**Background**

A firm that leases bench instruments to university and hospital laboratories needs a desktop syringe bioprinter. It lays soft water-based gel into dishes, layer by layer, from a syringe. Units change hands every term, are carried between rooms and are used by people new to them. It is a mid-priced instrument, and 150 a year are wanted.

**Goals**

- Reach all of a 127.8 x 85.5 mm well plate or a 35 mm dish, and build 80 mm high.
- Carry 0.5 kg on the bed. Travel at 100 mm/s in the level and 40 mm/s in height.
- Push gel at 8 bar through a 23 gauge, 25 mm needle, in dose steps of 50 nL or less.
- Keep the needle's height within 0.1 mm across a 35 mm dish.
- Warm the bed to 37 °C within 10 minutes, and never above 60 °C.
- Let the user change the syringe without tools, and a technician swap the whole pump on site in 10 minutes.
- Run without a computer.

**Constraints**

- Syringe: 2.5 mL gas-tight glass, barrel 10 mm outside and 7.28 mm inside, 60 mm stroke, Luer lock.
- Working space 520 mm wide, 420 mm deep and 560 mm high, moving parts included. Mass at most 11 kg.
- 230 V mains through an IEC C14 inlet, at most 150 W. Exposed metal round mains parts is earthed.
- If power fails, the needle must not strike the glass or a 35 mm dish's floor.
- Indoor bench use, with gel spills and wiping with 70% alcohol.
- The maker is a small instrument workshop. The volume pays for no moulds, and its edge-finishing machine takes parts up to 300 mm long.

**Design reasoning**

**What must be pushed, carried and lifted**

The syringe bore has an area of π/4 x 7.28² = 41.6 mm². Gel at 8 bar therefore needs 33 N, and I rate the plunger at 50 N (12 bar) to leave room for piston friction. The bed weighs about 0.8 kg, so 1.3 kg moves with its load. Carriage and pump come to about 0.8 kg, and the whole bridge to about 1.8 kg, or 18 N to lift.

**1. The bed moves front to back; the pump moves across and up**

A still bed under a gantry would shake the gel less. But it needs guides and belts on both sides to carry the 1.8 kg bridge, where a moving bed needs one belt for 1.3 kg. I move the bed and accept that firmware must accelerate gently. Bed travel is 160 mm and carriage travel 199 mm. The bed sweeps 367 mm of depth.

**2. Two towers, not one arm**

Two 8 mm rods on a single post would reach 209 mm to the plate's far edge. Under 8 N they sag FL³/(3EI x 2) = 0.3 mm. Held at both ends over 279 mm they sag FL³/(48EI x 2) = 0.04 mm. The bridge therefore runs on two towers, each with two rods. The pump also hangs ahead of its rods and twists them, so the 0.1 mm has to be measured.

**3. Electronics beside the frame**

The pump's top rises to 496 mm, through a window in the top plate. A 70 mm box under the floor would make that 566 mm, over the limit, and would lie below any spill. On the left side it makes the width 456 mm.

**4. A folded frame that places everything**

Extruded bars would need brackets and separate panels. Four folded pieces of 2.5 mm 5052 aluminium make the frame, and their laser-cut holes place the towers. An M3 countersink is 1.7 mm deep, so heads lie flush in this sheet. Each of the eight corners has four screws.

The top has a handle near its front and another at its rear. By the front one alone the machine would hang with its rear low, and could swing and fall.

**5. One belt drive, used four times**

Every belt has a 42 mm stepper and a 16-tooth pulley, which moves 32 mm a turn.

- Force: the motor gives 0.45 N m at 1.2 A, so 0.26 N m at 0.7 A. At a 5.09 mm radius that is 51 N, and I use half, 26 N.
- Bed: 1.3 kg at 2 m/s² takes 2.6 N, and friction at 0.2 takes as much again.
- Bridge: two motors give 52 N against 18 N of weight.
- Speed: 100 mm/s is only 3.1 turns a second.

Fourteen dry polymer bushings run on the 8 mm rods. Ball bushings would run more freely, but they need oil above open dishes.

Lead screws could hold the bridge without power. Belts share their pulleys and clamps with the other axes, and need no grease. The price is decision 8.

**6. A plunger that doses in nanolitres**

Air pressure would make the dose depend on the gel's thickness, so a screw drives the plunger. With a 2 mm lead and 200 steps a turn, a direct motor would give 416 nL a step. A two-start worm on a 26-tooth wheel divides that by 13, to 32 nL.

The 28 mm motor is held to 0.11 A, which gives 13 N mm. At 50 N the greased drive takes about 7.6 N mm and the motor's detent 3. On a blocked needle it should stall at 70 to 120 N. At 120 N the pressure is 2.9 MPa, and the stress at the barrel's bore is 2.9 x (5² + 3.64²)/(5² - 3.64²) = 9.4 MPa. Glass is usually allowed about 7 MPa, so the barrel could burst. A clear polycarbonate tube, 16 mm outside and 13 mm inside, therefore covers all the glass under pressure. Two rubber rings hold it on the barrel, and it slips off by hand. Should it take the full 2.9 MPa, the stress at its bore would be 2.9 x (8² + 6.5²)/(8² - 6.5²) = 14 MPa, and polycarbonate yields at about 60 MPa. A burst inside it is still to be tested.

The syringe stands 23 mm ahead of the screw, so 120 N puts 2.8 N m on the guide. A 7 mm profile rail on an 8 mm milled aluminium spine guides the slider. It isn't yet shown to take this moment, and may need a longer carriage and rail. Spine, bearing blocks and slider are metal because they hold the worm's mesh and carry the plunger's force.

**7. Syringe out by hand, pump out with a key**

A sprung lever presses the barrel into a 90° vee, and a slot holds its flange both ways. A knurled screw ties the plunger to the slider, so the drive can also draw back. Two cones on the carriage locate the pump's plate. Three screws from behind and one from the chain mount hold it, and one plug connects it.

**8. A needle that stops short of the glass**

Without power, relays short the lift motors' windings, and the bridge sinks at an estimated 5 mm/s. It lands on an adjustable bolt in each tower, with the needle 1.5 mm above the glass. That leaves 0.5 mm over a dish floor 1 mm thick. Other labware needs the bolts reset with a spanner.

**9. Warm glass that can come out**

A 70 W heater on an aluminium plate lies under 3 mm glass. Plate, mat and glass take about 330 J/K, so 17 K needs 5.6 kJ, or 80 s at full power before losses.

If the heater's switch failed closed, the thermistor could not stop it. A thermostat under the mat, in series with the heater, therefore opens at 50 ± 5 °C. From 55 °C the bed would still need 5 x 330/70 = 24 s to reach 60 °C. The mat runs hotter than the glass, so the controller warms the bed at half power, in 160 s before losses, to keep the thermostat from opening early.
 Bonded together, glass and aluminium would strain each other as they warm. Four corners clamp them through silicone pads instead, with 0.25 mm of play at each edge.

**How it is made at 150 a year**

- Sheet: laser-cut, bent and powder-coated. The four frame plates are too long for the edge finisher, so their edges are brushed. Cover, bezel and bed carrier are tumbled; the last two stay flat.
- Brackets, carriage and covers: 25 shapes printed in ABS, since moulds are ruled out. They are laid so that bushing seats print round, and these are then reamed. Most of their threads are heat-set inserts.
- Spine, bearing blocks and slider: milled from 6061. The worm is turned in stainless steel; the brass wheel is turned and hobbed.
- Bought: motors, rods' stock, bushings, belts, rail, lead screw, 24 V 150 W supply, touch panel, fan, drag chains, heater with its thermostat, and the guard's tube.

**Leads**

Three drag chains feed bed, bridge and carriage. Floor conduits protect the leads to the lift and bed motors. Mains pairs run in sleeves clipped to the cover's wall, away from the boards. Cover and frame each have an earth stud.

The pump's lead has a plug at 3 mm pitch, and the brake board's one at 2.5 mm. With the same plug they could be swapped, and 0.7 A in the pump's motor could burst the barrel.

**Assembly and service**

1. Build the bed axis on the floor plate. The bushing holders ride on the fixed rods while the carrier is screwed down, so the rods align them.
2. Build the bridge and towers, add the sides and fit the lift belts.
3. Build the pump on the bench, grease the worm and bolt the pump on.
4. Close the top, then lock the X rods' right ends, so that the finished frame sets the towers' distance.
5. Fit the X belt, X chain, screen, boards and cover; test the earth.
6. Slip the guard onto the barrel, load the syringe and set the rest bolts.

Worm and wheel need new grease yearly, with the pump's cover off. Dry, the pump would stall at about 31 N, below the 33 N it needs.

**Check against the brief**

- Plate and dish reach: met; the needle covers -78 to +120 mm across and -86 to +74 mm along from the bed's middle.
- Build height 80 mm: met; the needle rises 149 mm above the glass.
- 0.5 kg, 100 and 40 mm/s: met on force; to be tested at speed.
- 8 bar: met by calculation if greased; to be tested. The small thrust bearing and the rail must be checked against their makers' ratings at the 120 N stall.
- Dose step: met in one direction, 32 nL. After a reversal, about 0.1 mm of play between worm and wheel must first be taken up, which is 0.1/41 of a screw turn or about 0.2 µL, so the firmware must add about 6 steps there.
- Needle height within 0.1 mm: to be tested. There is no probe and no bed levelling; only the bridge's two ends can be set. The bed's tilt has to be added up from its parts' tolerances, and shims provided if it is too much.
- 37 °C in 10 minutes: to be tested. Never above 60 °C: not shown. The thermostat opens by 55 °C even if the heater's switch fails closed, but must be less than 24 s late. Its lag has to be measured with that switch bridged, and a weaker heater chosen if it is longer. The thermal fuse behind it has a rating still to be set.
- Syringe without tools: met for the syringe itself, but if the new needle sits lower, the rest bolts need a spanner until the springs named below are fitted. Pump swap in 10 minutes: to be timed.
- No computer: met. Print files come on an SD card, through a slot in the cover's front, and the touch screen starts them. The card must be out before the cover is drawn off.
- Space: met, 456 x 367 x 496 mm in motion.
- Mass: about 9 kg, to be weighed.
- Power: met; heater 70 W, four axis motors 12 W, fan and screen 4 W make 86 W, which leaves 64 W for the pump, the boards and the supply's losses.
- Earthing: provided; to be tested on each unit.
- Power failure: met for the glass with the bolts set, but missed for a dish. There they must be checked after each needle change, as 0.05 mm on the 6% Luer taper shifts the tip by 0.8 mm, more than the 0.5 mm left. For a well plate it depends on the user. The needle can still sink into a print or, at the end of its travel, onto a bed corner, which stands 3 mm above its rest height. Constant-force springs must pull the bridge up with more than its 18 N, so that it cannot sink; their room has to be worked out.
- Spills and alcohol: to be tested on loaded ABS and on the barrel's guard. The rods are not stainless and no axis is sealed, so spills must be wiped off at once. This stays open until stainless rods and covers for the guides are worked out.
- Mid price at 150 a year: not shown; parts, printing and assembly have to be costed.
- People new to it: to be tried with such users.

Other weak spots: all axes run open loop, so a lost step goes unseen until the next homing; how often a print must home is to be settled. The pump also runs with the barrel's guard left off. A request on the touch screen can't prevent that, so a switch must stop the pump; the model has none yet. Carried by one handle alone, the machine can still swing and fall, so its handles must give way to grips at the sides before release.

**A bridge that can still sink**

The model that follows has no springs to hold the bridge up yet. They hold up its release.

design.py (build123d, millimetres) builds the pieces and their assembly, and ends with product, the parts list, where each made piece names the folder of its shop programs. Its other words: bodies: what moves as one, the first standing still; joins: how the copies of a body hold; joints: a tree, each at 0 in the pose drawn; stops: copies that meet at the end of a range; loops: pins that close a linkage; couples: gears, screws, belts and cables; followers: pushed along until they touch; springs: their two ends; cables: drawn only; order: each copy with the way it comes from, and how far; show: about six seconds of the product at work; yearly: how many are made in a year; spec: the ratings, loads, sizes and flows of such a product; drives: what moves each axis; tools: tool points with their payload; unit: two parts of one bought reducer or screw. Part 1 of 5:

FILE: design.py
"""Desktop syringe bioprinter: a pump on a bridge (X), the bridge on two towers (Z), a heated bed (Y), a plunger drive (E)."""
import math
from build123d import *

# ---------------------------------------------------------------- Fasteners, guides and belts
M2_HOLE, M3_HOLE, M4_HOLE, M8_HOLE = 2.2, 3.4, 4.5, 8.5
M3_HEAD_ROOM, M3_LOOSE, WASHER_T, M4_WASHER_T = 6.2, 3.8, 0.5, 0.8
FLAT_HEADS = {3: (6.72, 2), 5: (11.2, 3), 8: (17.92, 5)}  # ISO 10642: head, key
CAP_HEADS = {2: (3.8, 1.5), 2.5: (4.5, 2), 3: (5.5, 2.5)}  # ISO 4762: head, key
BUTTON_HEADS = {3: (5.7, 2), 4: (7.6, 2.5)}  # ISO 7380: head, key
PLAIN_NUTS = {3: (5.5, 2.4), 4: (7, 3.2)}  # ISO 4032: across flats, height
LOCK_NUTS = {3: (5.5, 4, 2.4), 4: (7, 5, 3.2), 5: (8, 6.2, 4.7), 8: (13, 9.2, 6.5)}  # ISO 10511: across flats, height, hexagon
INSERT_DEEP = 6.5  # hole for a heat-set insert of the slim series (M3 x 4 in 4.0, M4 x 6 in 5.0) and the screw's tip
CLINCH_D = 4.2  # hole for an M3 clinch nut or standoff
ROD_D, ROD_L, ROD_CHAMFER, SOCKET_D = 8, 328, 0.5, 8.1
BUSH_D, BUSH_L, BUSH_BORE, BUSH_CHAMFER, BUSH_SINK, ROD_WAY = 15, 24, 8.06, 0.5, 1.6, 11  # dry polymer bushing in a reamed seat
RETAINER_BITE, RETAINER_BORE, RETAINER_T = 0.08, 9, 0.25  # the toothed ring that holds it there
BEARINGS = {608: (8, 22, 7, 12.5), 625: (5, 16, 5, 8.5), 623: (3, 10, 4, 5.2)}  # bore, outside, width, inner ring
BELT_PITCH, BELT_W, BELT_BACK, BELT_LAND, BELT_TIP = 2, 6, 0.38, 0.25, 0.95  # GT2, from the pitch line
PULLEY_TEETH, PULLEY_L, PULLEY_D, PULLEY_HUB, PULLEY_MID = 16, 15, 13, 6, 10.5
PULLEY_R = PULLEY_TEETH * BELT_PITCH / math.tau
IDLER_R, Y_IDLER_R = BEARINGS[625][1] / 2 + BELT_TIP, BEARINGS[608][1] / 2 + BELT_TIP
IDLER_BOSS = 0.8  # bears on the inner ring only
GRIP_L, GRIP_H, GRIP_OUT, GRIP_IN, GRIP_SCREW, GRIP_PITCH, GRIP_GAP = 15, 15, 4, 9, 5.5, 20, 3.5  # a clamp for each end of a belt
TENSION, DRAW_SCREW_Z = 5, 11  # one of the two slides this far, and a screw draws it toward the other
MOTOR_S, MOTOR_L, MOTOR_PITCH, MOTOR_PILOT, SHAFT_D, SHAFT_L, SHAFT_FLAT = 42.3, 48, 31, 22, 5, 24, 2  # NEMA 17
SWITCH_T, SWITCH_PITCH, SWITCH_TIP, SWITCH_OFFSET, SWITCH_PRESS = 6.4, 9.5, 8.9, 2.5, 0.8

# ---------------------------------------------------------------- Frame: x = 0 in its middle, y = 0 on its front, z = 0 on the table
HALF_W, DEPTH, FLOOR_Z, TOP_Z = 193, 256, 5, 396
T, CARRIER_T, BEND_R = 2.5, 3, 2.5
WALL_X, OUT_R = HALF_W - T, BEND_R + T
EDGE_BREAK = 0.2  # at least, on every cut edge before coating: cover, bezel and carrier are tumbled, and the four frame plates brushed
NEST = 0.25  # room at each side, before coating, where one folded piece goes into another
POST_W, RAIL_H, EAR_L, OPENING_R = 21, 20, 47, 8
FACE_SCREWS = [(160, 10), (184, 23)]  # x, and distance from top or bottom
WALL_SCREW_Y, WALL_SCREW_Z = 14, (10, 35)
TAB_FROM, TAB_TO, RELIEF_X = 8.5, 22, 184
RIGHT_WINDOW, LEFT_WINDOW = (29, 225, 113, 357, 8), (33, 211, 308, 356, 4)  # y, z, corner
TOP_WINDOW = (-138, 138, 58, 226, 15)
FLOOR_WINDOWS = [(-150, -112, 45, 205, 8), (-78, 152, 45, 205, 8)]
TIE_HOLES = [(214, 300), (93, 299), (162, 284), (214, 250), (162, 255), (92, 249)]
SHELF_Z, SHELF_L, SHELF_W, GUSSET_L, GUSSET_TIP = 57.5, 42.5, 105, 23, 11.5
FOOT_X, FOOT_Y, FOOT_D = 169, 17, 16
HANDLE_X, HANDLE_Y, HANDLE_W, HANDLE_H, LOBES, LOBE_PITCH, LOBE_R = -35, (49, 236), 17.5, 19.5, 5, 28, 15  # one at the front, one at the rear
WALL_GROMMETS = {"Floor grommet": (62, 30), "Chain grommet": (36.5, 212), "Small grommet": (235, 70)}  # y, z
GROMMETS = {"Floor grommet": (35, 28, 42, T), "Chain grommet": (30, 24, 37, T), "Small grommet": (16, 12, 19.5, T), "Bed grommet": (16, 10, 19, CARRIER_T)}  # hole, bore, flange, panel
REAR_GROMMET_X, REAR_GROMMET_Z = -57, 24

# ---------------------------------------------------------------- Electronics box and screen
BOX_W, BOX_FOOT, BOX_TOP, BOX_LAP, LAP_FOOT = 70, 3, 235, 19, 34
BOX_X, BOX_FRONT, BOX_BACK = -HALF_W - BOX_W, -T - NEST, DEPTH + T + NEST
COVER_SCREW_X, COVER_SCREW_Z = -185, (59.5, 136.5, 213.5)
ROCKER_X, ROCKER_Z, ROCKER_CUT, ROCKER_TILT = -241.5, 151.2, (22.2, 30.4), 8
ROCKER_TABS, INLET_TABS = [(x, y) for x in (0, 10) for y in (-5.5, 5.5)], [(-7, 3), (7, 3), (0, 7)]  # live, neutral, earth
ROCKER_SIZE, ROCKER_NIBS = (23.2, 17.6), 13  # the key in its rim, and the two nibs on the rim's top edge
ROCKER_DEEP, INLET_DEEP = 17, 24
SUPPLY_TERMINALS = [-40.5 + 9.5 * k for k in range(7)]  # L, N, earth, two minus, two plus
USB_CUT, RESET_X, RESET_Z = (-214, -198.3, 77, 93.5), -204.4, 68.5
CARD_CUT = (-205, -198.6, 101.5, 128.5)
FAN_Y, FAN_Z, FAN_S, FAN_T, FAN_PITCH, FAN_FLANGE = 51.5, 89.5, 80, 25, 71.5, 4
VENT_D, VENT_PITCH, VENT_RING = 3.6, 6.5, (13, 38)
SUPPLY_Y, SUPPLY_Z, SUPPLY_SIZE, SUPPLY_HOLES = 176.5, 150, (159, 97, 30), [(x, y) for x in (-70, 54.5) for y in (-38.5, 38.5)]
INLET_X, INLET_Z, INLET_CUT = -232, 35, (27.5, 32)  # IEC C14
OUTLET_X, OUTLET_Z, OUTLET_L, OUTLET_W, OUTLET_PITCH, OUTLETS = -226, 165, 40, 4, 9, 12  # air slots at the rear
COVER_EARTH, FRAME_EARTH = (212, 22), (215, 35)  # y, z
EARTH_PAD_D, STUD_L, STAR_T, RING_T = 12, 15, 0.5, 0.75  # metal left bare round each earth stud, and what is stacked on it
BOARD_T, BOARD_POST = 1.6, 8
CONTROLLER_Y, CONTROLLER_Z, CONTROLLER_SIZE, CONTROLLER_HOLES = 63, 110, (120, 110), (102, 100)
BRAKE_Y, BRAKE_Z, BRAKE_SIZE, BRAKE_HOLES = 165, 38, (64, 50), (56, 42)
USB_Y, CARD_Y, USB_FRONT, PLUG_H = -24.7, 5, 62.7, 7  # on the controller
CONTROLLER_PLUGS = {"screen": (29, 46), "x motor": (5, 47), "pump": (-17, 47), "x switch": (-32, 47), "thermistor": (22, -47), "y motor": (6, -47),
                    "brake": (-19.5, -47), "heater": (-36, -46), "supply": (-52, -20), "fan": (-54, 4), "left switch": (-54, 18), "right switch": (-54, 32)}
AXIS_AMPS, PUMP_AMPS = 0.7, 0.11  # the most that the drivers give a phase; their shunts are chosen for it
BRAKE_PLUGS = {"controller": (26, 0), "left motor": (0, 19.5), "right motor": (0, -19.5)}
CONDUIT_D, CONDUIT_BORE, CONDUIT_PITCH, CONDUIT_BEND = 10, 6.5, 3, 22
SCREEN_X, SCREEN_Z, BEZEL_W, BEZEL_H, BEZEL_R = -127.5, 312, 87, 127, 7
WINDOW = (-27, 30.5, -50.5, 51)  # from the bezel's middle
PANEL, PANEL_T, PANEL_PLAY = (-35.7, 31.5, -52.5, 53), 4, 0.4  # a 4.3 inch module, 67.2 x 105.5
FOAM_X, FOAM_Z, FOAM_SIZE, FOAM_SQUEEZED = 27, 49.5, (6, 5, 3), 2  # pads that press the panel against the bezel
BEZEL_SCREWS = [(-38.5, 57), (36, 57), (36, 0), (-38.5, -57), (36, -57)]
HOUSING_D, HOUSING_WALL, LUG_Y, LUG_Z, SCREEN_CABLE_X = 37.5, 2.5, 26.5, (-60, -17), 14

# Sleeves round the mains and 24 V pairs in the box: the corners of their paths, and the P-clips that hold them on the cover's wall
CORE_D, CORE_TAIL, SLEEVING_D, SLEEVING_BORE, SLEEVING_BEND = 2.2, 4.5, 6, 4.6, 15
P_CLIP_W, P_CLIP_T, P_CLIP_GAP, P_CLIP_HOLE, P_CLIP_REACH, P_CLIP_END, CLIP_STUD_L = 10, 1.2, 0.2, 4.4, 11, 16, 12
SLEEVING_X, OUTPUT_LANE = BOX_X + T + P_CLIP_T + SLEEVING_D / 2, -225
MAINS_IN_Y, OUTPUT_Y = [SUPPLY_Y + (SUPPLY_TERMINALS[k] + SUPPLY_TERMINALS[k + 1]) / 2 for k in (0, 4)]
LOW_RUN, INLET_RISE, SUPPLY_RISE, MOUTH_Z, TURN_Z = 14, 98, 110, 53, 26
ROCKER_IN_Z, ROCKER_OUT_Z = [ROCKER_Z + x for x, _ in ROCKER_TABS[::2]]
SLEEVES = {"Inlet sleeve": [(INLET_X, 204, 36), (INLET_X, 195, 36), *[(SLEEVING_X, y, z) for y, z in ((176, LOW_RUN), (INLET_RISE, LOW_RUN), (INLET_RISE, ROCKER_IN_Z), (57, ROCKER_IN_Z))],
                            (-247, 45, ROCKER_IN_Z)],
           "Supply sleeve": [*[(SLEEVING_X, y, z) for y, z in ((MAINS_IN_Y, MOUTH_Z), (MAINS_IN_Y, TURN_Z), (SUPPLY_RISE, TURN_Z), (SUPPLY_RISE, ROCKER_OUT_Z), (57, ROCKER_OUT_Z))],
                             (-247, 45, ROCKER_OUT_Z)],
           "Output sleeve": [(SLEEVING_X, OUTPUT_Y, MOUTH_Z), (SLEEVING_X, OUTPUT_Y, TURN_Z),
                             *[(OUTPUT_LANE, y, z) for y, z in ((OUTPUT_Y, TURN_Z), (OUTPUT_Y, 185), (140, 185), (140, 90), (123, 90))]]}
P_CLIPS = {"Inlet sleeve": [(161, LOW_RUN, 0), (INLET_RISE, 40, 90), (68, ROCKER_IN_Z, 180)],  # y, z, and the way to the stud, from upward toward the front
           "Supply sleeve": [(MAINS_IN_Y, MOUTH_Z - 6, 90), (SUPPLY_RISE, 100, -90), (68, ROCKER_OUT_Z, 0)],
           "Output sleeve": [(OUTPUT_Y, MOUTH_Z - 6, 90)]}

# Corrugated conduits on the floor: the corners of their paths
CONDUIT_Z = FLOOR_Z + T + CONDUIT_D / 2 + 0.1
CONDUITS = {"Right conduit": [(-197, 55, 25), (-172, 55, 25), (-140, 30, 16), *[(x, y, CONDUIT_Z) for x, y in ((-95, 13), (140, 13), (173, 36), (173, 74), (148, 89))], (126, 89, 20)],
            "Rear conduit": [(-197, 66, 22.5), (-168, 66, 22.5), *[(x, y, CONDUIT_Z) for x, y in ((-130, 42), (-80, 42), (-46, 70), (-44, 130), (-40, 190))], (-50, 222, 19)],
            "Left conduit": [(-197, 69, 33.5), (-172, 69, 33.5), (-145, 85, 20), (-122, 88, 20), (-116, 96, 28)]}
CLIP_X, CLIP_Y, CLIP_LIFT, POST_CLIPS, TOP_CLIPS = -179.5, 240, 5.5, (115, 240, 330), (-138, 68, 120)  # for the Z switches' cables
HANDLE_PASS = [(-129, 0), (-105, 7.5), (35, 7.5), (59, 0)]  # the right switch's way behind the rear handle: x, and y from the clips
TIE_W, TIE_T, BUNDLE_X = 2.5, 1, -183  # cable ties
FLOOR_TIES = {"Right conduit": Plane((173, 53, FLOOR_Z), (1, 0, 0), (0, -1, 0)), "Rear conduit": Plane((-103, 42, FLOOR_Z), (0, 1, 0), (1, 0, 0))}

# ---------------------------------------------------------------- Z towers: x and y from the front rod, x outward
TOWER_X, TOWER_Y, Z_ROD_PITCH, Z_ROD_FOOT = 164, 101.5, 40, 63.5
TOWER_WALL, FLANGE_T = WALL_X - TOWER_X, 6
Z_MOTOR_X, Z_MOTOR_Y, Z_MOTOR_Z, Z_BELT_Y, Z_IDLER_Z = 1.5, 42.5, 41.5, 59.5, 372
Z_RUN_X = Z_MOTOR_X + PULLEY_R  # the clamped strand is upright
Z_IDLER_X = Z_RUN_X - IDLER_R
LOWER_FACE, LOWER_FOOT, LOWER_TOP, MOTOR_PLATE_T = -8.5, 27.5, 63.5, 6  # z from the motor's axis
UPPER_FACE, UPPER_FOOT, UPPER_TOP, FORK_FRONT, FORK_BACK, FORK_FOOT = -11.3, 8, 21.2, 50.2, 72.3, -10  # z from the idler's axis
Z_SWITCH_X, Z_HEAD_SINK, Z_NUT_SINK = -1.7, 2.7, 1  # the switch, and the idler's bolt
Z_REST_X, Z_REST_Y, Z_REST_DEEP, Z_REST_L, Z_REST_HEAD = 7, 51.5, 22, 25, 2  # bolts on which the bridge comes to rest, with the needle 1.5 above the glass
Z_RANGE = [-34, 113.5]

# ---------------------------------------------------------------- Bridge and carriage: z from the lower X rod
BRIDGE_Z, X_ROD_Y, X_ROD_PITCH, X_ROD_END = 195, 75.5, 43, -1
TUBE_D, END_FOOT, TUBE_TOP, WEB_W, WEB_TOP, ARM_X, ARM_TOP, ARM_BACK = 29, -25, 56, 22, 27, 12.5, 52, 88.5
Z_GRIP_Z, TONGUE_FOOT, TONGUE_TOP, WEB_BLEND, X_GRIP_X = -25.5, -42, 29.5, 10, 1
COMB_X, COMB_Y, COMB_T, COMB_CABLES = -20, (28, 66), 5, {"x motor": (5, 37), "pump": (3.5, 27), "x switch": (3, 18)}  # diameter, z
X_MOTOR_X, X_MOTOR_Z, X_PLATE_T, X_IDLER_X, ARM_W = 9, 23, 5, -20, 15.5
X_RUN_Z = X_MOTOR_Z + PULLEY_R  # the clamped strand is level
X_IDLER_Z = X_RUN_Z - IDLER_R
X_PLATE_SCREWS = [(-6, 48), (-6, -3), (6, -3)]
CARRIAGE_X, CARRIAGE_W, CARRIAGE_FRONT, CARRIAGE_BACK, CARRIAGE_FOOT, CARRIAGE_TOP = 44, 70, -11, 12.5, -18, 55
X_RANGE = [-148, 51]
LEFT_STOP = CARRIAGE_X - CARRIAGE_W / 2 + X_RANGE[0] + TOWER_X
RIGHT_STOP = CARRIAGE_X + CARRIAGE_W / 2 + X_RANGE[1] - TOWER_X
X_SWITCH_X, X_SWITCH_Z = LEFT_STOP + SWITCH_PRESS - SWITCH_TIP, -18.5
Z_SWITCH_Z = BRIDGE_Z + X_ROD_PITCH + ROD_D / 2 + Z_RANGE[1] - SWITCH_PRESS + SWITCH_TIP - Z_IDLER_Z
Z_STOP_X, Z_STOP_Y, X_STOP_Y, X_STOP_Z, X_STOP_OUT = 16.5, 69.3, 67.5, 8, 4  # screws that set how far each switch is pressed
Z_STOP_OUT = Z_IDLER_Z + FORK_FOOT - BRIDGE_Z - Z_RANGE[1] - ARM_TOP
LEFT_FACE = LEFT_STOP - X_STOP_OUT
TOOL_T, PAD_T, TOOL_GRIP = 7, 8, 5.5  # the last: carriage wall under the tool screws' heads
SCALLOP_X, SCALLOP_D = -17, 10  # a scallop in the right tube, in line with the idler bolt's nut
X_NUT_DEPTH = 15.6  # of the idler bolt's nut, in front of the X rods
TOOL_SCREWS, PAD_SCREWS = [(-31, 17), (31, 17), (-15, -15.5)], [(-12.5, 44), (-12.5, 29)]
CONE_X, CONE_Z, CONE_D, CONE_H = 25, 32, 8, 2.5  # two cones locate the tool plate on the carriage
SOCKET_X, SOCKET_Y, SOCKET_Z, SOCKET_SIZE, SOCKET_WALL, SOCKET_BACK, PLUG_FRONT = -41, 14.5, 10.5, (10.6, 7.4), 2.5, 11, 12  # the pump's plug, from the carriage's top

# ---------------------------------------------------------------- Bed: from its middle, z from the Y rods
BED_X, BED_Y, Y_ROD_Z, Y_ROD_PITCH, Y_ROD_FRONT = -19, 150, 69, 85, -39
CARRIER_Z, CARRIER_S, CARRIER_WAIST, BED_POST, BED_POST_H = 13.5, 206, 172, 93, 12
HOLDER_Y, HOLDER_LIP, HOLDER_NOSE, HOLDER_PITCH, ANCHOR_PITCH, BED_CABLE = 33, 2.4, 29, 23, 36, (-76.5, -62)
GLASS_S, GLASS_T, GLASS_Z, HEATER_T, HEATER_CORNER, CORNER_S, CORNER_H = 170, 3, 25, 1.5, 12, 25, 16
GLASS_PLAY, PLATE_POST, PLATE_POST_H = 0.25, 82.5, 10  # the heater's plate lies on four posts, and the glass on the plate
PAD_D, PAD_H, PAD_SQUEEZED = 4, 1.5, 1.2  # each corner clamps them over a post, through a silicone pad
CORNER_LIP = GLASS_Z + GLASS_T + PAD_SQUEEZED - CARRIER_Z - CARRIER_T
BED_LEADS = {"heater": (4, -2), "thermistor": (2.2, 2.5)}  # diameter, and x in the Y chain and its comb
BED_LEAD_Z = 63.5
Y_RANGE = [-114, 46]
Y_IDLER_X, Y_IDLER_Y, Y_MOTOR_Y, BLOCK_H, BASE_T = 7.5, -20.5, 278, 22.5, 4
Y_RUN_X = Y_IDLER_X - Y_IDLER_R  # the clamped strand is parallel to the rods
Y_MOTOR_X = Y_RUN_X + PULLEY_R
FRONT_STOP = BED_Y + Y_RANGE[0] - HOLDER_Y - HOLDER_NOSE
REAR_STOP = BED_Y + Y_RANGE[1] + HOLDER_Y + HOLDER_NOSE

# ---------------------------------------------------------------- Drag chains: pitch, width, links before, in and after the bend
CHAIN_H, CHAIN_PIN, BRACKET_FACE, BRACKET_T = 14, 4, 8, 3
NARROW, WIDE = (20, 25, 12, 10), (22, 40, 17, 20)  # pitch, width, bracket's screws from the pin, their pitch
CHAINS = {"x": (NARROW, 11, 5, 4, Plane((-114, 213, 189), (1, 0, 0), (0, 0, 1))),
          "y": (NARROW, 5, 3, 3, Plane((-95.5, 90, FLOOR_Z + T + BRACKET_FACE), (0, 1, 0), (0, 0, 1))),
          "z": (WIDE, 5, 3, 4, Plane((-TOWER_X, 25.5, 197), (0, 0, -1), (0, 1, 0)))}
ANCHOR_Y, ANCHOR_Z, ANCHOR_W, ANCHOR_H, ANCHOR_T = 17.5, 218, 48, 32, 5

# ---------------------------------------------------------------- Pump: from the lead screw's axis at the worm wheel
PUMP_X, PUMP_Y, PUMP_Z, SYRINGE_Y = 50.5, 133, 276.5, -23
E_RANGE, SCREW_D, SCREW_LEAD = [-30, 30], 4, 2
THREAD_PITCH, THREAD_CORE = 1, 2.7  # Tr4x2 P1: two starts, with the profile of ISO 2904
# Worm and wheel run in synthetic PTFE grease (NSF H1, NLGI 2), which ABS and acetal bear. It is brushed on before the tower goes on, and again yearly
MODULE, WHEEL_TEETH, WORM_STARTS, WORM_D, BACKLASH, PRESSURE = 0.5, 26, 2, 9, 0.05, 20
HELIX = math.degrees(math.asin(WORM_STARTS * MODULE / WORM_D))
WHEEL_D = WHEEL_TEETH * MODULE / math.cos(math.radians(HELIX))
WORM_LEAD, WORM_X = math.pi * WORM_D * math.tan(math.radians(HELIX)), -(WHEEL_D + WORM_D) / 2
WORM_OD, WORM_ROOT = WORM_D + 2 * MODULE, WORM_D - 2.5 * MODULE
WORM_GROOVE = WORM_LEAD / WORM_STARTS / 2 + BACKLASH - (WORM_D - WORM_ROOT) * math.tan(math.radians(PRESSURE))  # width at the root
WORM_Y, WORM_L, WORM_HUB, WORM_NECK, WORM_NECK_D, WORM_BORE_L, WORM_SCREW_Z = 17.5, 22.5, 9, 14, 7.5, 12.5, 4.5
WHEEL_FACE, WHEEL_HUB_D, WHEEL_HUB_L = 5, 10, 12
SCREW_PLAIN, SCREW_FLAT, FLAT_L, HUB_SCREW_D, WHEEL_SCREW_Z = 3.98, 1.6, 3, 2.5, 8  # a set screw in the wheel's hub bears on a flat of the lead screw
COLLAR_D, COLLAR_L = 8, 5  # the wheel stands on a collar
COLLAR_Z = -(WHEEL_FACE + COLLAR_L) / 2
SPINE_Y, SPINE_T, SPINE_LEFT, SPINE_RIGHT, SPINE_TOP, SPINE_FOOT, TAIL = 18, 8, -11, 14.5, 98, -23, (-23.5, -5, -58)
LEDGE, LEDGE_Z, CHANNEL_R, CHANNEL_PLAY, PILOT_PLAY = 1, (10, 86), 2.5, 0.08, 0.03  # a shoulder locates the rail, and channels the bearing blocks
TAIL_T, TAIL_STEP = 5, -26  # the tail is clamped between pad and tool plate
PUMP_MOTOR_S, PUMP_MOTOR_L, PUMP_MOTOR_PITCH, PUMP_SHAFT_L, PUMP_MOTOR_TAP, WORM_WAY = 28, 40, 23, 20, 3.5, 12  # NEMA 11
MOTOR_SINK, BLOCK_SINK, PILOT_DEEP = 4.7, 3.2, 2.2  # counterbores in the spine
BLOCK_SEAT, JOURNAL_D = BEARINGS[623][1] - 0.01, BEARINGS[623][0] + 0.006  # N7 and m5
BLOCK_W, BLOCK_T, BLOCK_NOSE, BLOCK_PITCH, BLOCK_WAY, BLOCK_TAP, LOWER_BLOCK_Z, UPPER_BLOCK_Z = 17, 6.5, 6.5, 10, 7.5, 7.5, -16, 90
RAIL_W, RAIL_L, RAIL_Z, RAIL_PITCH, RAIL_SCREW_Z, RAIL_H8, RUNNER_Z, RUNNER_L, RUNNER_HOLES = 7, 84, 47, 15, (24.5, 69.5, 84.5), 8, 46.5, 22.5, (12, 8)  # MGN7
SLIDER_Z, SLIDER_T, SLIDER_W, SLIDER_FRONT, NOSE_W, LEG_T, LEG_H, NUT_D, NUT_PITCH = 48.5, 6, 23, -4, 8, 4, 8, 8, 18.6
NECK_W, NECK_R, NUT_FLANGE = 6, 1.2, 4
SLIDER_BACK = SPINE_Y - RAIL_H8
E_SWITCH_X, E_SWITCH_Z = 7.1, RUNNER_Z - RUNNER_L / 2 + E_RANGE[0] + SWITCH_PRESS - SWITCH_TIP  # the runner presses it when the syringe is empty
TOWER_W, TOWER_FRONT, TOWER_BACK, TOWER_TOP, TOWER_SCREW_Z, TOWER_GRIP = 37, -7, 38, 106, (33, 78), 4
DECK_Z, HOLDER_FRONT, HOLDER_LEFT, HOLDER_RIGHT, HOLDER_TOP = -10.5, -29, -19.5, 20, 14.5
HOLDER_SCREWS = [(-12, -6.5, -15.3), (-12, 0, -30.5), (13.5, 0, -33.5)]  # into spine, tool plate and pad
HOLDER_WELL = 8  # the counterbores in front of their heads
BARREL_D, BARREL_BORE, BARREL_TOP, BARREL_FOOT, BARREL_FLANGE, NEEDLE_TIP = 10, 7.28, 10.5, -90.5, 3, -144
PISTON_Z, PISTON_SPARE, BARREL_PLAY = -54.5, 0.5, 0.3
GUARD_D, GUARD_BORE, GUARD_TOP, GUARD_L, GUARD_RINGS, GUARD_RING_H = 16, 13, -21, 70, (-22.5, -86.5), 1.8  # a clear tube round the glass under pressure
VEE_Y, VEE_FLAT = SYRINGE_Y + BARREL_D / math.sqrt(2), 0.7  # the lever presses the barrel into a 90 degree vee
BUFFER_X, BUFFER_D, BUFFER_H, BUFFER_SQUEEZED = 6.4, 6.4, 1.9, 1.5  # rubber domes that hold the barrel's flange down
PIVOT_X, PIVOT_Y, LEVER_H, LEVER_FRONT, LEVER_TAIL, LEVER_OPEN, PIVOT_SINK = 14.5, -30.5, 9.4, -35, 15, 50, 5
FIN_X, FIN_W, FIN_T, FIN_TOP = -7, 6.5, 3, 10.5
SLEEVE_D, SLEEVE_L, LEVER_BORE = 4.5, 10, 4.8  # the lever turns on a spacer
SPRING_X, SPRING_Y, SPRING_L, SPRING_D, SPRING_WIRE, SPRING_FREE, SPRING_COILS = 23.5, -10, 21, 7, 0.9, 30, 11  # 13 N on the barrel
SPRING_ROOM, SPRING_BOX, DOME_R, DOME_TOP = 7.5, 14, 3.1, 0.75  # its seats

# ================================================================ Features
RIGHT, BACK, UP = Vector(1, 0, 0), Vector(0, 1, 0), Vector(0, 0, 1)
LEFT, FRONT, DOWN = -RIGHT, -BACK, -UP
CUT = Mode.SUBTRACT
ABOVE, BELOW = (Align.CENTER, Align.CENTER, Align.MIN), (Align.CENTER, Align.CENTER, Align.MAX)


def seats(way, *points):
    """Places on a face, their z axes pointing out of it."""
    return [Location(Plane(point, z_dir=way)) for point in points]


def lifted(places, height):
    return [place * Pos(0, 0, height) for place in places]


def behind(places, depth):
    """The same holes, seen from the far face of a wall."""
    return [place * Pos(0, 0, -depth) * Rot(180, 0, 0) for place in places]


def moved(by, places):
    return [by * place for place in places]


def handed(side, places):
    """The places as they are on the right (1), or mirrored on the left (-1)."""
    def flip(v):
        return side * v.X, v.Y, v.Z
    return [Location(Plane(flip(place.position), z_dir=flip(place.z_axis.direction))) for place in places]


def pattern(centre, across, along):
    """Four places round a centre."""
    return [centre * Pos(i * across / 2, j * along / 2) for i in (-1, 1) for j in (-1, 1)]


def rect(a0, a1, b0, b1, r=0):
    return [(a0, b0, r), (a1, b0, r), (a1, b1, r), (a0, b1, r)]


def centred(a, b, width, height, r=0):
    return rect(a - width / 2, a + width / 2, b - height / 2, b + height / 2, r)


def outline(corners, plane=Plane.XY):
    """A sketch from corners (a, b), or (a, b, radius) where they are rounded."""
    with BuildSketch(plane) as sketch:
        Polygon(*[corner[:2] for corner in corners], align=None)
        for a, b, *radius in corners:
            if any(radius):
                fillet(sketch.vertices().sort_by_distance((a, b, 0))[0], radius[0])
    return sketch.sketch


def prism(axis, start, end, corners, mode=Mode.ADD):
    """Extrudes an outline along x (drawn in y, z), y (drawn in x, z) or z (drawn in x, y)."""
    plane, way = {"x": (Plane.YZ.offset(start), RIGHT), "y": (Plane.XZ.offset(-start), BACK), "z": (Plane.XY.offset(start), UP)}[axis]
    extrude(outline(corners, plane), amount=end - start, dir=way, mode=mode)


def block(x0, x1, y0, y1, z0, z1, mode=Mode.ADD):
    with Locations(((x0 + x1) / 2, (y0 + y1) / 2, (z0 + z1) / 2)):
        Box(abs(x1 - x0), abs(y1 - y0), abs(z1 - z0), mode=mode)


def turned(corners, mode=Mode.ADD):
    """Revolves an outline, drawn in radius and z, about the z axis."""
    revolve(outline(corners, Plane.XZ), Axis.Z, mode=mode)


def bosses(places, d, height):
    with Locations(*places):
        Cylinder(d / 2, height, align=ABOVE)


def holes(places, d, depth, mouth=0):
    """Holes into a face, with a 90 degree countersink or lead-in if the mouth is wider."""
    with Locations(*places):
        Cylinder(d / 2, depth, align=BELOW, mode=CUT)
        if mouth:
            Cone(d / 2, mouth / 2, (mouth - d) / 2, align=BELOW, mode=CUT)


def slots(places, d, depth):
    """Holes drawn out by the tensioning travel."""
    with BuildSketch(*[Plane(place) for place in places]) as sketch:
        SlotCenterToCenter(TENSION, d)
    extrude(sketch.sketch, amount=-depth, mode=CUT)


def countersinks(places, depth):
    holes(places, M3_HOLE, depth, FLAT_HEADS[3][0])


def insert_holes(places, depth=INSERT_DEEP, thread=3):
    holes(places, thread + 1, depth)


def rod_sockets(places, depth, roof=None):
    """Sockets that are printed lying have a pointed roof on the side that is up."""
    holes(places, SOCKET_D, depth, SOCKET_D + 1)
    eaves = SOCKET_D / math.sqrt(8)
    for place in places if roof else ():
        extrude(outline([(0, 0), (eaves, -eaves), (2 * eaves, 0), (eaves, eaves)], Plane(place.position, roof, place.z_axis.direction)),
                amount=depth, dir=-place.z_axis.direction, mode=CUT)


def bush_seats(places, through):
    """The bushing's chamfer sits on a sloping shoulder, which prints without support."""
    depth = BUSH_SINK + BUSH_L - BUSH_CHAMFER + 0.1
    holes(places, BUSH_D, depth, BUSH_D + 1)
    holes(lifted(places, -depth), ROD_WAY, through - depth, BUSH_D - 0.2)


def idler_bosses(centre, width, ring):
    """Two low cones that hold the idler's inner rings and leave its outer rings free."""
    with Locations(*behind([centre], -width / 2 - IDLER_BOSS), *lifted([centre], -width / 2 - IDLER_BOSS)):
        Cone(ring / 2 + IDLER_BOSS, ring / 2, IDLER_BOSS, align=ABOVE)


# ================================================================ Where the groups stand, and their screw holes
def tower(side, z):
    return Pos(side * TOWER_X, TOWER_Y, z)


def chain_headings(axis, travel=0):
    """Each link's angle when the chain's moving end has gone so far along its first run."""
    (pitch, *_), before, bent, after, _ = CHAINS[axis]
    return [min(max((k + 1 - before - travel / 2 / pitch) * 180 / (bent + 1), 0), 180) for k in range(before + bent + after)]


def chain_pins(axis):
    """The place of each link, and last that of the moving bracket."""
    (pitch, *_), *_, start = CHAINS[axis]
    pins, at = [], Vector()
    for heading in chain_headings(axis) + [180]:
        pins.append(Location(start) * Pos(at) * Rot(0, -heading, 0))
        at += Vector(pitch, 0, 0).rotate(Axis.Y, -heading)
    return pins


def bracket_seats(size, way):
    """A chain bracket's two screws, on the face that it is fixed to; way: -1 for the fixed end, 1 for the moving end."""
    return seats(UP, *[(way * size[2], side * size[3] / 2, -BRACKET_FACE) for side in (-1, 1)])


FLOOR_AT, TOP_AT = Pos(0, 0, FLOOR_Z), Pos(0, 0, TOP_Z)
LEFT_END_AT, RIGHT_END_AT = tower(-1, BRIDGE_Z), tower(1, BRIDGE_Z)
X_MOTOR_AT = LEFT_END_AT * Location(Plane((X_MOTOR_X, ARM_BACK + X_PLATE_T, X_MOTOR_Z), LEFT, FRONT))
X_PLATE_AT = LEFT_END_AT * Pos(0, ARM_BACK, 0)
CARRIAGE_AT = Pos(CARRIAGE_X, TOWER_Y + X_ROD_Y, BRIDGE_Z)
TOOL_AT = CARRIAGE_AT * Pos(0, CARRIAGE_FRONT, 0)
PAD_AT = TOOL_AT * Pos(0, -TOOL_T, 0)
X_MOUNT_AT = CARRIAGE_AT * Pos(0, 0, CARRIAGE_TOP)
SOCKET_AT = X_MOUNT_AT * Location(Plane((SOCKET_X, SOCKET_Y, SOCKET_Z), BACK, RIGHT))
BED_AT = Pos(BED_X, BED_Y, Y_ROD_Z)
CARRIER_AT = BED_AT * Pos(0, 0, CARRIER_Z)
FRONT_BLOCK_AT, REAR_BLOCK_AT = Pos(BED_X, Y_IDLER_Y, SHELF_Z), Pos(BED_X, Y_MOTOR_Y, SHELF_Z)
Y_MOTOR_AT = REAR_BLOCK_AT * Pos(Y_MOTOR_X, 0, -T) * Rot(0, 0, -90)
PUMP_AT = Pos(PUMP_X, PUMP_Y, PUMP_Z)
HANDLE_PLACES = [Pos(HANDLE_X, y, TOP_Z - T) for y in HANDLE_Y]
SCREEN_AT = Pos(SCREEN_X, T, SCREEN_Z)
ANCHOR_AT = Pos(-WALL_X, ANCHOR_Y, ANCHOR_Z)
FAN_AT = Location(Plane((BOX_X + T + FAN_T, FAN_Y, FAN_Z), FRONT, LEFT))
SUPPLY_AT = Location(Plane((BOX_X + T, SUPPLY_Y, SUPPLY_Z), DOWN, RIGHT))
CONTROLLER_AT = Location(Plane((-WALL_X - BOARD_POST, CONTROLLER_Y, CONTROLLER_Z), FRONT, LEFT))
BRAKE_AT = Location(Plane((-WALL_X - BOARD_POST, BRAKE_Y, BRAKE_Z), FRONT, LEFT))
FIXED_BRACKET = {axis: chain_pins(axis)[0] for axis in CHAINS}
MOVING_BRACKET = {axis: chain_pins(axis)[-1] * Rot(180 if axis == "x" else 0, 0, 0) for axis in CHAINS}
FIXED_SEATS = {axis: moved(FIXED_BRACKET[axis], bracket_seats(CHAINS[axis][0], -1)) for axis in CHAINS}
MOVING_SEATS = {axis: moved(MOVING_BRACKET[axis], bracket_seats(CHAINS[axis][0], 1)) for axis in CHAINS}
Y_MOUNT_AT = Pos(MOVING_BRACKET["y"].position.X, MOVING_SEATS["y"][0].position.Y, Y_ROD_Z + CARRIER_Z)


def corner_seats(level, inward):
    """The eight screws that tie the right side to the floor (inward = 1) or the top (-1)."""
    return [*seats(FRONT, *[(x, 0, level + inward * z) for x, z in FACE_SCREWS]),
            *seats(BACK, *[(x, DEPTH, level + inward * z) for x, z in FACE_SCREWS]),
            *seats(RIGHT, *[(HALF_W, y, level + inward * z) for y in (WALL_SCREW_Y, DEPTH - WALL_SCREW_Y) for z in WALL_SCREW_Z])]


def inside_pan(places):
    """The corner screws' holes, seen from inside the floor or the top."""
    return [behind([place], 2 * T + NEST * abs(place.z_axis.direction.Y))[0] for place in places]


def grip_seats(grip):
    return [grip * Pos(side * GRIP_PITCH / 2, -GRIP_SCREW) for side in (-1, 1)]


def draw_seats(way):
    """The draw screw's hole in an end face of a belt clamp."""
    return seats(RIGHT * way, (way * GRIP_L / 2, 0, DRAW_SCREW_Z))


def z_grip(side):
    return Location(Plane((side * Z_RUN_X, Z_BELT_Y - GRIP_GAP, Z_GRIP_Z), UP * side, BACK))


X_GRIP = Location(Plane((X_GRIP_X, -GRIP_GAP, X_RUN_Z), LEFT, BACK))
Y_GRIP = Location(Plane((Y_RUN_X, 0, GRIP_GAP), FRONT, DOWN))
FLOOR_SEATS, TOP_SEATS = corner_seats(FLOOR_Z, 1), corner_seats(TOP_Z, -1)
COVER_SEATS = seats(FRONT, *[(COVER_SCREW_X, 0, z) for z in COVER_SCREW_Z]) + seats(BACK, *[(COVER_SCREW_X, DEPTH, z) for z in COVER_SCREW_Z])
REAR_GROMMET_SEATS = seats(BACK, (REAR_GROMMET_X, DEPTH - T - NEST, REAR_GROMMET_Z))
FAN_SEATS = pattern(FAN_AT * Pos(0, 0, FAN_T + T), FAN_PITCH, FAN_PITCH)
SUPPLY_SEATS = behind([SUPPLY_AT * Pos(x, y) for x, y in SUPPLY_HOLES], T)
BOARD_SEATS = pattern(CONTROLLER_AT, *CONTROLLER_HOLES) + pattern(BRAKE_AT, *BRAKE_HOLES)
COVER_STUD, FRAME_STUD = Location(Plane((BOX_X, *COVER_EARTH), UP, RIGHT)), Location(Plane((-WALL_X, *FRAME_EARTH), UP, LEFT))
P_CLIP_PLACES = {name: [Location(Plane((BOX_X + T, y, z), UP, RIGHT)) * Rot(0, 0, turn) for y, z, turn in clips] for name, clips in P_CLIPS.items()}
CLIP_STUDS = [place * Pos(P_CLIP_REACH, 0, -T) for places in P_CLIP_PLACES.values() for place in places]
HANDLE_SEATS = seats(UP, *[(k * LOBE_PITCH, 0, 0) for k in (-2, 0, 2)])
HANDLE_SCREWS = [place * seat for place in HANDLE_PLACES for seat in HANDLE_SEATS]
BEZEL_SEATS = seats(FRONT, *[(x, 0, z) for x, z in BEZEL_SCREWS])
LUG_SEATS = seats(LEFT, *[(-WALL_X - SCREEN_X, LUG_Y, z) for z in LUG_Z])
ANCHOR_SEATS = seats(LEFT, (0, -5, -11), (0, -5, 10))
LOWER_SEATS = seats(RIGHT, *[(TOWER_WALL, y, z) for y in (-7, 61.5) for z in (30.5, 67.5)])
UPPER_SEATS = seats(RIGHT, *[(TOWER_WALL, y, z) for y in (-14.5, 31.5, 55) for z in (-10.7, 8.5)])
LOWER_LOCK, UPPER_LOCK = seats(LEFT, (LOWER_FACE, Z_ROD_PITCH, 59)), seats(LEFT, (UPPER_FACE, 0, 14.4))
Z_REST_SEATS, Z_REST_TOP = seats(UP, (Z_REST_X, Z_REST_Y, LOWER_TOP)), BRIDGE_Z + TONGUE_FOOT + Z_RANGE[0] - Z_MOTOR_Z
Z_SWITCH_SEATS = seats(BACK, *[(Z_SWITCH_X + k * SWITCH_PITCH / 2, FORK_BACK, Z_SWITCH_Z) for k in (-1, 1)])
END_BUSHES = seats(UP, (0, 0, TUBE_TOP), (0, Z_ROD_PITCH, WEB_TOP)) + seats(DOWN, (0, 0, END_FOOT))
Z_STOP_SEATS, X_STOP_SEATS = seats(UP, (-Z_STOP_X, Z_STOP_Y, ARM_TOP)), seats(RIGHT, (LEFT_FACE, X_STOP_Y, X_STOP_Z))
END_SPARE = seats(LEFT, (-WEB_W / 2, 25.5, 5))
RIGHT_LOCKS, LEFT_LOCKS = [seats(BACK, (x, ARM_BACK, 0), (x, ARM_BACK, X_ROD_PITCH)) for x in (X_IDLER_X, 16.5)]
X_PLATE_SEATS = seats(BACK, *[(x, 0, z) for x, z in X_PLATE_SCREWS])
X_SWITCH_SEATS = seats(FRONT, *[(X_SWITCH_X, 0, X_SWITCH_Z + k * SWITCH_PITCH / 2) for k in (-1, 1)])
CARRIAGE_BUSHES = [place for side in (-1, 1) for place in seats(RIGHT * side, *[(side * CARRIAGE_W / 2, 0, z) for z in (0, X_ROD_PITCH)])]
TOOL_SEATS = seats(BACK, *[(x, 0, z) for x, z in TOOL_SCREWS])
TOOL_CONES = seats(FRONT, *[(k * CONE_X, 0, CONE_Z) for k in (-1, 1)])
PAD_SEATS = seats(FRONT, *[(x, 0, z) for x, z in PAD_SCREWS])
X_MOUNT_SEATS = seats(UP, (-27, 8.5, 0), (-27, CARRIAGE_FRONT - TOOL_T / 2, 0))
X_MOUNT_T = MOVING_SEATS["x"][0].position.Z - X_MOUNT_AT.position.Z
HOLDER_PLACES = [BED_AT * Pos(i * Y_ROD_PITCH / 2, j * HOLDER_Y) * Rot(0, 0, 90 + 90 * j) for i in (-1, 1) for j in (-1, 1)]
HOLDER_BUSHES = seats(BACK, (0, BUSH_L / 2 + BUSH_SINK, 0))
HOLDER_SEATS = seats(UP, *[(k * HOLDER_PITCH / 2, 0, CARRIER_Z) for k in (-1, 1)])
BELT_ANCHOR_SEATS = seats(UP, *[(-2, k * ANCHOR_PITCH / 2, CARRIER_Z) for k in (-1, 1)])
Y_MOUNT_SEATS = seats(UP, (0, -10, 0), (0, 10, 0))
GUIDE_SEATS = [place * seat for place in HOLDER_PLACES for seat in HOLDER_SEATS]
CARRIER_SEATS = moved(BED_AT, BELT_ANCHOR_SEATS) + moved(Y_MOUNT_AT, Y_MOUNT_SEATS)
FRONT_BLOCK_SEATS = seats(DOWN, *[(x, -14, 0) for x in (-46, 46)])
REAR_BLOCK_SEATS = seats(DOWN, *[(k * Y_ROD_PITCH / 2, 12, 0) for k in (-1, 1)])
REAR_LOCKS = seats(UP, *[(k * Y_ROD_PITCH / 2, 0, BLOCK_H) for k in (-1, 1)])
SOCKETS = {"lower": (seats(UP, (0, 0, LOWER_TOP), (0, Z_ROD_PITCH, LOWER_TOP)), Z_MOTOR_Z + LOWER_TOP - Z_ROD_FOOT + 0.5),  # for the guide rods: mouths, depth
           "upper": (seats(DOWN, (0, 0, UPPER_FOOT), (0, Z_ROD_PITCH, UPPER_FOOT)), Z_ROD_FOOT + ROD_L - Z_IDLER_Z - UPPER_FOOT),
           "left": (seats(RIGHT, *[(LEFT_FACE, X_ROD_Y, z) for z in (0, X_ROD_PITCH)]), LEFT_FACE - X_ROD_END),
           "right": (seats(LEFT, *[(-ARM_X - ARM_W, X_ROD_Y, z) for z in (0, X_ROD_PITCH)]), ARM_W),
           "front": (seats(BACK, *[(k * Y_ROD_PITCH / 2, FRONT_STOP - Y_IDLER_Y, Y_ROD_Z - SHELF_Z) for k in (-1, 1)]), FRONT_STOP - Y_ROD_FRONT + 0.1),
           "rear": (seats(FRONT, *[(k * Y_ROD_PITCH / 2, REAR_STOP - Y_MOTOR_Y, Y_ROD_Z - SHELF_Z) for k in (-1, 1)]), Y_ROD_FRONT + ROD_L - REAR_STOP)}
PUMP_SEATS = seats(FRONT, *HOLDER_SCREWS)
TAIL_SEATS = moved(PUMP_AT.inverse() * PAD_AT, lifted(PAD_SEATS, TAIL_T)) + seats(FRONT, (HOLDER_SCREWS[1][0], SPINE_Y + SPINE_T - TAIL_T, HOLDER_SCREWS[1][2]))
E_SWITCH_AT = Location(Plane((E_SWITCH_X, SPINE_Y, E_SWITCH_Z), RIGHT, FRONT))
E_SWITCH_SEATS = [E_SWITCH_AT * Pos(k * SWITCH_PITCH / 2, 0) for k in (-1, 1)]
COLLAR_SEATS, WHEEL_SEATS = seats(RIGHT, (COLLAR_D / 2, 0, 0)), seats(RIGHT, (WHEEL_HUB_D / 2, 0, WHEEL_SCREW_Z))
PUMP_MOTOR_AT = Location(Plane((WORM_X, SPINE_Y + SPINE_T, 0), RIGHT, FRONT))
PUMP_MOTOR_SEATS = pattern(PUMP_MOTOR_AT * Pos(0, 0, SPINE_T - MOTOR_SINK), PUMP_MOTOR_PITCH, PUMP_MOTOR_PITCH)
BLOCK_PLACES = [Pos(0, 0, LOWER_BLOCK_Z), Pos(0, 0, UPPER_BLOCK_Z) * Rot(0, 180, 0)]
BLOCK_SEATS = seats(BACK, *[(k * BLOCK_PITCH / 2, SPINE_Y + LEDGE, -BLOCK_T / 2) for k in (-1, 1)])
SPINE_BLOCK_SEATS = [place * seat for place in BLOCK_PLACES for seat in lifted(BLOCK_SEATS, SPINE_T - LEDGE - BLOCK_SINK)]
RAIL_SEATS = seats(FRONT, *[(0, SPINE_Y, z) for z in RAIL_SCREW_Z])
TOWER_SEATS = seats(BACK, *[(0, SPINE_Y + SPINE_T, z) for z in TOWER_SCREW_Z])
RUNNER_SEATS = [seats(FRONT, *[(k * RUNNER_HOLES[0] / 2, y, RUNNER_Z - SLIDER_Z + j * RUNNER_HOLES[1] / 2) for k in (-1, 1)])
                for y, j in ((SLIDER_FRONT, 1), (SLIDER_BACK - LEG_T, -1))]
NUT_SEATS = seats(UP, *[(k * NUT_PITCH / 2, 0, SLIDER_T) for k in (-1, 1)])
PAD_INSERTS = moved(PUMP_AT, seats(FRONT, (HOLDER_SCREWS[2][0], SPINE_Y, HOLDER_SCREWS[2][2])))
TOOL_INSERTS = [*moved(PAD_AT, PAD_SEATS), *moved(PUMP_AT, seats(FRONT, (HOLDER_SCREWS[1][0], SPINE_Y + SPINE_T, HOLDER_SCREWS[1][2]))), X_MOUNT_AT * X_MOUNT_SEATS[1]]


# ================================================================ Frame and box: folded sheet
def side_channel():
    """What both sides share, drawn as the right one."""
    ear = HALF_W - EAR_L
    with BuildPart() as side:
        prism("z", FLOOR_Z, TOP_Z, [(ear, 0), (HALF_W, 0, OUT_R), (HALF_W, DEPTH, OUT_R), (ear, DEPTH),
                                    (ear, DEPTH - T), (WALL_X, DEPTH - T, BEND_R), (WALL_X, T, BEND_R), (ear, T)])
        prism("y", 0, DEPTH, rect(0, HALF_W - POST_W, FLOOR_Z + RAIL_H, TOP_Z - RAIL_H, OPENING_R), CUT)
        mounts = moved(tower(1, Z_MOTOR_Z), LOWER_SEATS) + moved(tower(1, Z_IDLER_Z), UPPER_SEATS)
        countersinks(FLOOR_SEATS + TOP_SEATS + lifted(mounts, T), T)
    return side.part


def make_right_side():
    with BuildPart() as side:
        add(side_channel())
        prism("x", WALL_X, HALF_W, rect(*RIGHT_WINDOW), CUT)
    return side.part


def make_left_side():
    with BuildPart() as side:
        mirror(side_channel(), about=Plane.YZ)
        prism("x", -HALF_W, -WALL_X, rect(*LEFT_WINDOW), CUT)
        holes(seats(LEFT, *[(-HALF_W, y, z) for y, z in TIE_HOLES]), 3, T)
        holes(lifted(moved(SCREEN_AT, LUG_SEATS), T), M4_HOLE, T)
        countersinks(lifted(moved(ANCHOR_AT, ANCHOR_SEATS), T), T)
        holes(COVER_SEATS + behind(BOARD_SEATS, BOARD_POST), CLINCH_D, T)
        holes(behind([FRAME_STUD], 0), 4, T)
        for name, (y, z) in WALL_GROMMETS.items():
            holes(seats(LEFT, (-HALF_W, y, z)), GROMMETS[name][0], T)
    return side.part

def pan():
    """What floor and top share, drawn as the floor: a channel with ears, and four tabs for the sides."""
    reach, front, back = WALL_X - BEND_R - 0.1, T + NEST, DEPTH - T - NEST
    with BuildPart() as plate:
        prism("x", -reach, reach, [(front, EAR_L), (front, 0, OUT_R), (back, 0, OUT_R), (back, EAR_L),
                                   (back - T, EAR_L), (back - T, T, BEND_R), (front + T, T, BEND_R), (front + T, EAR_L)])
        prism("y", 0, DEPTH, rect(-175, 175, RAIL_H, 2 * EAR_L, OPENING_R), CUT)
        block(-WALL_X, WALL_X, TAB_TO + T, DEPTH - TAB_TO - T, 0, T)
        for side in (-1, 1):
            root, wall, inner = side * RELIEF_X, side * WALL_X, side * (WALL_X - T)
            for edge, way in ((0, 1), (DEPTH, -1)):
                block(root, wall, edge, edge + way * (TAB_TO + T), 0, OUT_R, CUT)
                prism("y", edge + way * TAB_FROM, edge + way * TAB_TO,
                      [(root, 0), (wall, 0, OUT_R), (wall, EAR_L), (inner, EAR_L), (inner, T, BEND_R), (root, T)])
            holes(inside_pan(handed(side, corner_seats(0, 1))), CLINCH_D, T)
    return plate.part


def make_top_plate():
    with BuildPart() as plate:
        mirror(pan(), about=Plane.XY)
        prism("z", -T, 0, rect(*TOP_WINDOW), CUT)
        countersinks(lifted(moved(TOP_AT.inverse(), HANDLE_SCREWS), T), T)
    return plate.part


def shelf():
    """The front Y support: an upright from the floor's flange, a shelf, and a gusset folded down at each end."""
    # Each gusset stands two sheets' thickness off the upright, which gives the bend its room
    top, root, left, right = SHELF_Z - FLOOR_Z, SHELF_W / 2 - OUT_R - T / 2, BED_X - SHELF_W / 2, BED_X + SHELF_W / 2
    front, back = T + NEST, 2 * T + NEST
    with BuildPart() as support:
        prism("x", left, right, [(front, RAIL_H), (back, RAIL_H), (back, top, OUT_R), (-SHELF_L, top), (-SHELF_L, top - T), (front, top - T, BEND_R)])
        fillet(support.edges().filter_by(Axis.Z).group_by(Axis.Y)[0], 4)
        prism("y", front, back, [(left - 10, T + OUT_R), (right + 10, T + OUT_R), (right + 10, RAIL_H), (right, RAIL_H, 6), (right, RAIL_H + 10),
                              (left, RAIL_H + 10), (left, RAIL_H, 6), (left - 10, RAIL_H)])
        for side in (-1, 1):
            start, outer, inner = [BED_X + side * x for x in (root, SHELF_W / 2, SHELF_W / 2 - T)]
            block(start, outer, -GUSSET_L - 2 * T, back, top - OUT_R, top, CUT)  # reliefs
            prism("y", -GUSSET_L - T, -T, [(start, top), (outer, top, OUT_R), (outer, top - 8), (inner, top - 8), (inner, top - T, BEND_R), (start, top - T)])
            prism("x", inner, outer, [(-T, top - 8), (-GUSSET_L - T, top - 8), (-T - 2.5, GUSSET_TIP - FLOOR_Z), (-T, GUSSET_TIP - FLOOR_Z)])
    return support.part


def make_floor_plate():
    here = FLOOR_AT.inverse()
    with BuildPart() as plate:
        add(pan())
        add(shelf())
        mirror(shelf(), about=Plane.XZ.offset(-DEPTH / 2))
        for window in FLOOR_WINDOWS:
            prism("z", 0, T, rect(*window), CUT)
        holes(lifted(moved(here * FRONT_BLOCK_AT, FRONT_BLOCK_SEATS) + moved(here * REAR_BLOCK_AT, REAR_BLOCK_SEATS), T), M3_HOLE, T)
        holes([here * FRONT_BLOCK_AT * Pos(Y_IDLER_X, 0)], M8_HOLE, T)
        motor = here * Y_MOTOR_AT * Pos(0, 0, T)
        holes([motor], MOTOR_PILOT + 0.5, T)
        holes(pattern(motor, MOTOR_PITCH, MOTOR_PITCH), M3_LOOSE, T)
        holes(moved(here, FIXED_SEATS["y"]), CLINCH_D, T)
        holes([here * Pos(tie.from_local_coords((k * (CONDUIT_D + TIE_T) / 2, T))) for tie in FLOOR_TIES.values() for k in (-1, 1)], 3.5, T)
        holes(moved(here, REAR_GROMMET_SEATS), GROMMETS["Small grommet"][0], T)
    return plate.part


def make_cover():
    out, inner, lap, gap, front, back = BOX_X, BOX_X + T, -HALF_W + BOX_LAP, 0.5, BOX_FRONT, BOX_BACK
    with BuildPart() as cover:
        prism("z", BOX_FOOT, BOX_TOP, [(lap, front), (out, front, OUT_R), (out, back, OUT_R), (lap, back),
                                       (lap, back - T), (inner, back - T, BEND_R), (inner, front + T, BEND_R), (lap, front + T)])
        for z, way in ((BOX_FOOT, 1), (BOX_TOP, -1)):  # bottom and top, folded with open corners
            block(out, out + OUT_R, front, back, z, z + way * OUT_R, CUT)
            prism("y", BEND_R, DEPTH - BEND_R, [(out, z + way * 2 * OUT_R), (out, z, OUT_R), (-HALF_W, z), (-HALF_W, z + way * T),
                                                (inner, z + way * T, BEND_R), (inner, z + way * 2 * OUT_R)])
            block(out + OUT_R, -HALF_W, gap, DEPTH - gap, z, z + way * T)
        prism("y", front, 0, rect(-HALF_W - 2, 0, -BOX_TOP, LAP_FOOT, 2), CUT)  # clear of the frame's corner screws
        prism("y", DEPTH, back, rect(-HALF_W - 2, 0, -BOX_TOP, LAP_FOOT, 2), CUT)
        prism("y", front, 0, centred(ROCKER_X, ROCKER_Z, *ROCKER_CUT), CUT)
        prism("y", front, 0, rect(*USB_CUT), CUT)
        prism("y", front, 0, rect(*CARD_CUT), CUT)
        holes(seats(FRONT, (RESET_X, front, RESET_Z)), 5.5, T)
        prism("y", DEPTH, back, centred(INLET_X, INLET_Z, *INLET_CUT, 1), CUT)
        with BuildSketch(Plane.XZ.offset(-back)):
            with Locations((OUTLET_X, OUTLET_Z)), GridLocations(0, OUTLET_PITCH, 1, OUTLETS):
                SlotOverall(OUTLET_L, OUTLET_W)
        extrude(amount=T, mode=CUT)
        field = [place for place in GridLocations(VENT_PITCH, VENT_PITCH, 13, 13) if VENT_RING[0] < place.position.length < VENT_RING[1]]
        holes(moved(FAN_AT * Pos(0, 0, FAN_T + T), field), VENT_D, T)
        countersinks(lifted(COVER_SEATS, T + NEST) + FAN_SEATS + SUPPLY_SEATS, T)
        holes(behind([COVER_STUD, *CLIP_STUDS], 0), 4, T)
    return cover.part


def make_bezel():
    with BuildPart() as bezel:
        prism("y", -T, 0, centred(0, 0, BEZEL_W, BEZEL_H, BEZEL_R))
        prism("y", -T, 0, rect(*WINDOW, 1), CUT)
        holes(lifted(BEZEL_SEATS, T), M4_HOLE, T)
    return bezel.part


def make_bed_carrier():
    s, waist, corner, ramp, notch = CARRIER_S / 2, CARRIER_WAIST / 2, 62, 45, 97
    right = [(ramp, -notch, 4), (ramp + 6, -s, 4), (s, -s, 4), (s, -corner, 4), (waist, -ramp, 4), (waist, ramp, 4), (s, corner, 4), (s, s, 4), (ramp + 6, s, 4), (ramp, notch, 4)]
    with BuildPart() as carrier:
        prism("z", 0, CARRIER_T, right + [(-x, -y, r) for x, y, r in right])
        for post in (BED_POST, PLATE_POST):
            holes(pattern(Pos(0, 0, CARRIER_T), 2 * post, 2 * post), CLINCH_D, CARRIER_T)
        countersinks(lifted(moved(CARRIER_AT.inverse(), CARRIER_SEATS), CARRIER_T), CARRIER_T)
        holes(lifted(moved(CARRIER_AT.inverse(), GUIDE_SEATS), CARRIER_T), M3_LOOSE, CARRIER_T)  # the bush holders are set to the rods
        holes([Pos(*BED_CABLE, CARRIER_T)], GROMMETS["Bed grommet"][0], CARRIER_T)  # for the heater's leads
    return carrier.part


# ================================================================ Printed pieces on the frame
def make_handle():
    with BuildPart() as lobe:
        turned([(0, -HANDLE_W / 2), (LOBE_R, -HANDLE_W / 2, 6), (LOBE_R, HANDLE_W / 2, 6), (0, HANDLE_W / 2)])
    with BuildPart() as handle:
        with Locations(*seats(FRONT, *[((k - LOBES // 2) * LOBE_PITCH, 0, LOBE_R - HANDLE_H) for k in range(LOBES)])):
            add(lobe.part)
        prism("z", -6, 0, centred(0, 0, (LOBES - 1) * LOBE_PITCH, HANDLE_W - 4))
        split(bisect_by=Plane.XY, keep=Keep.BOTTOM)
        insert_holes(HANDLE_SEATS)
    return handle.part
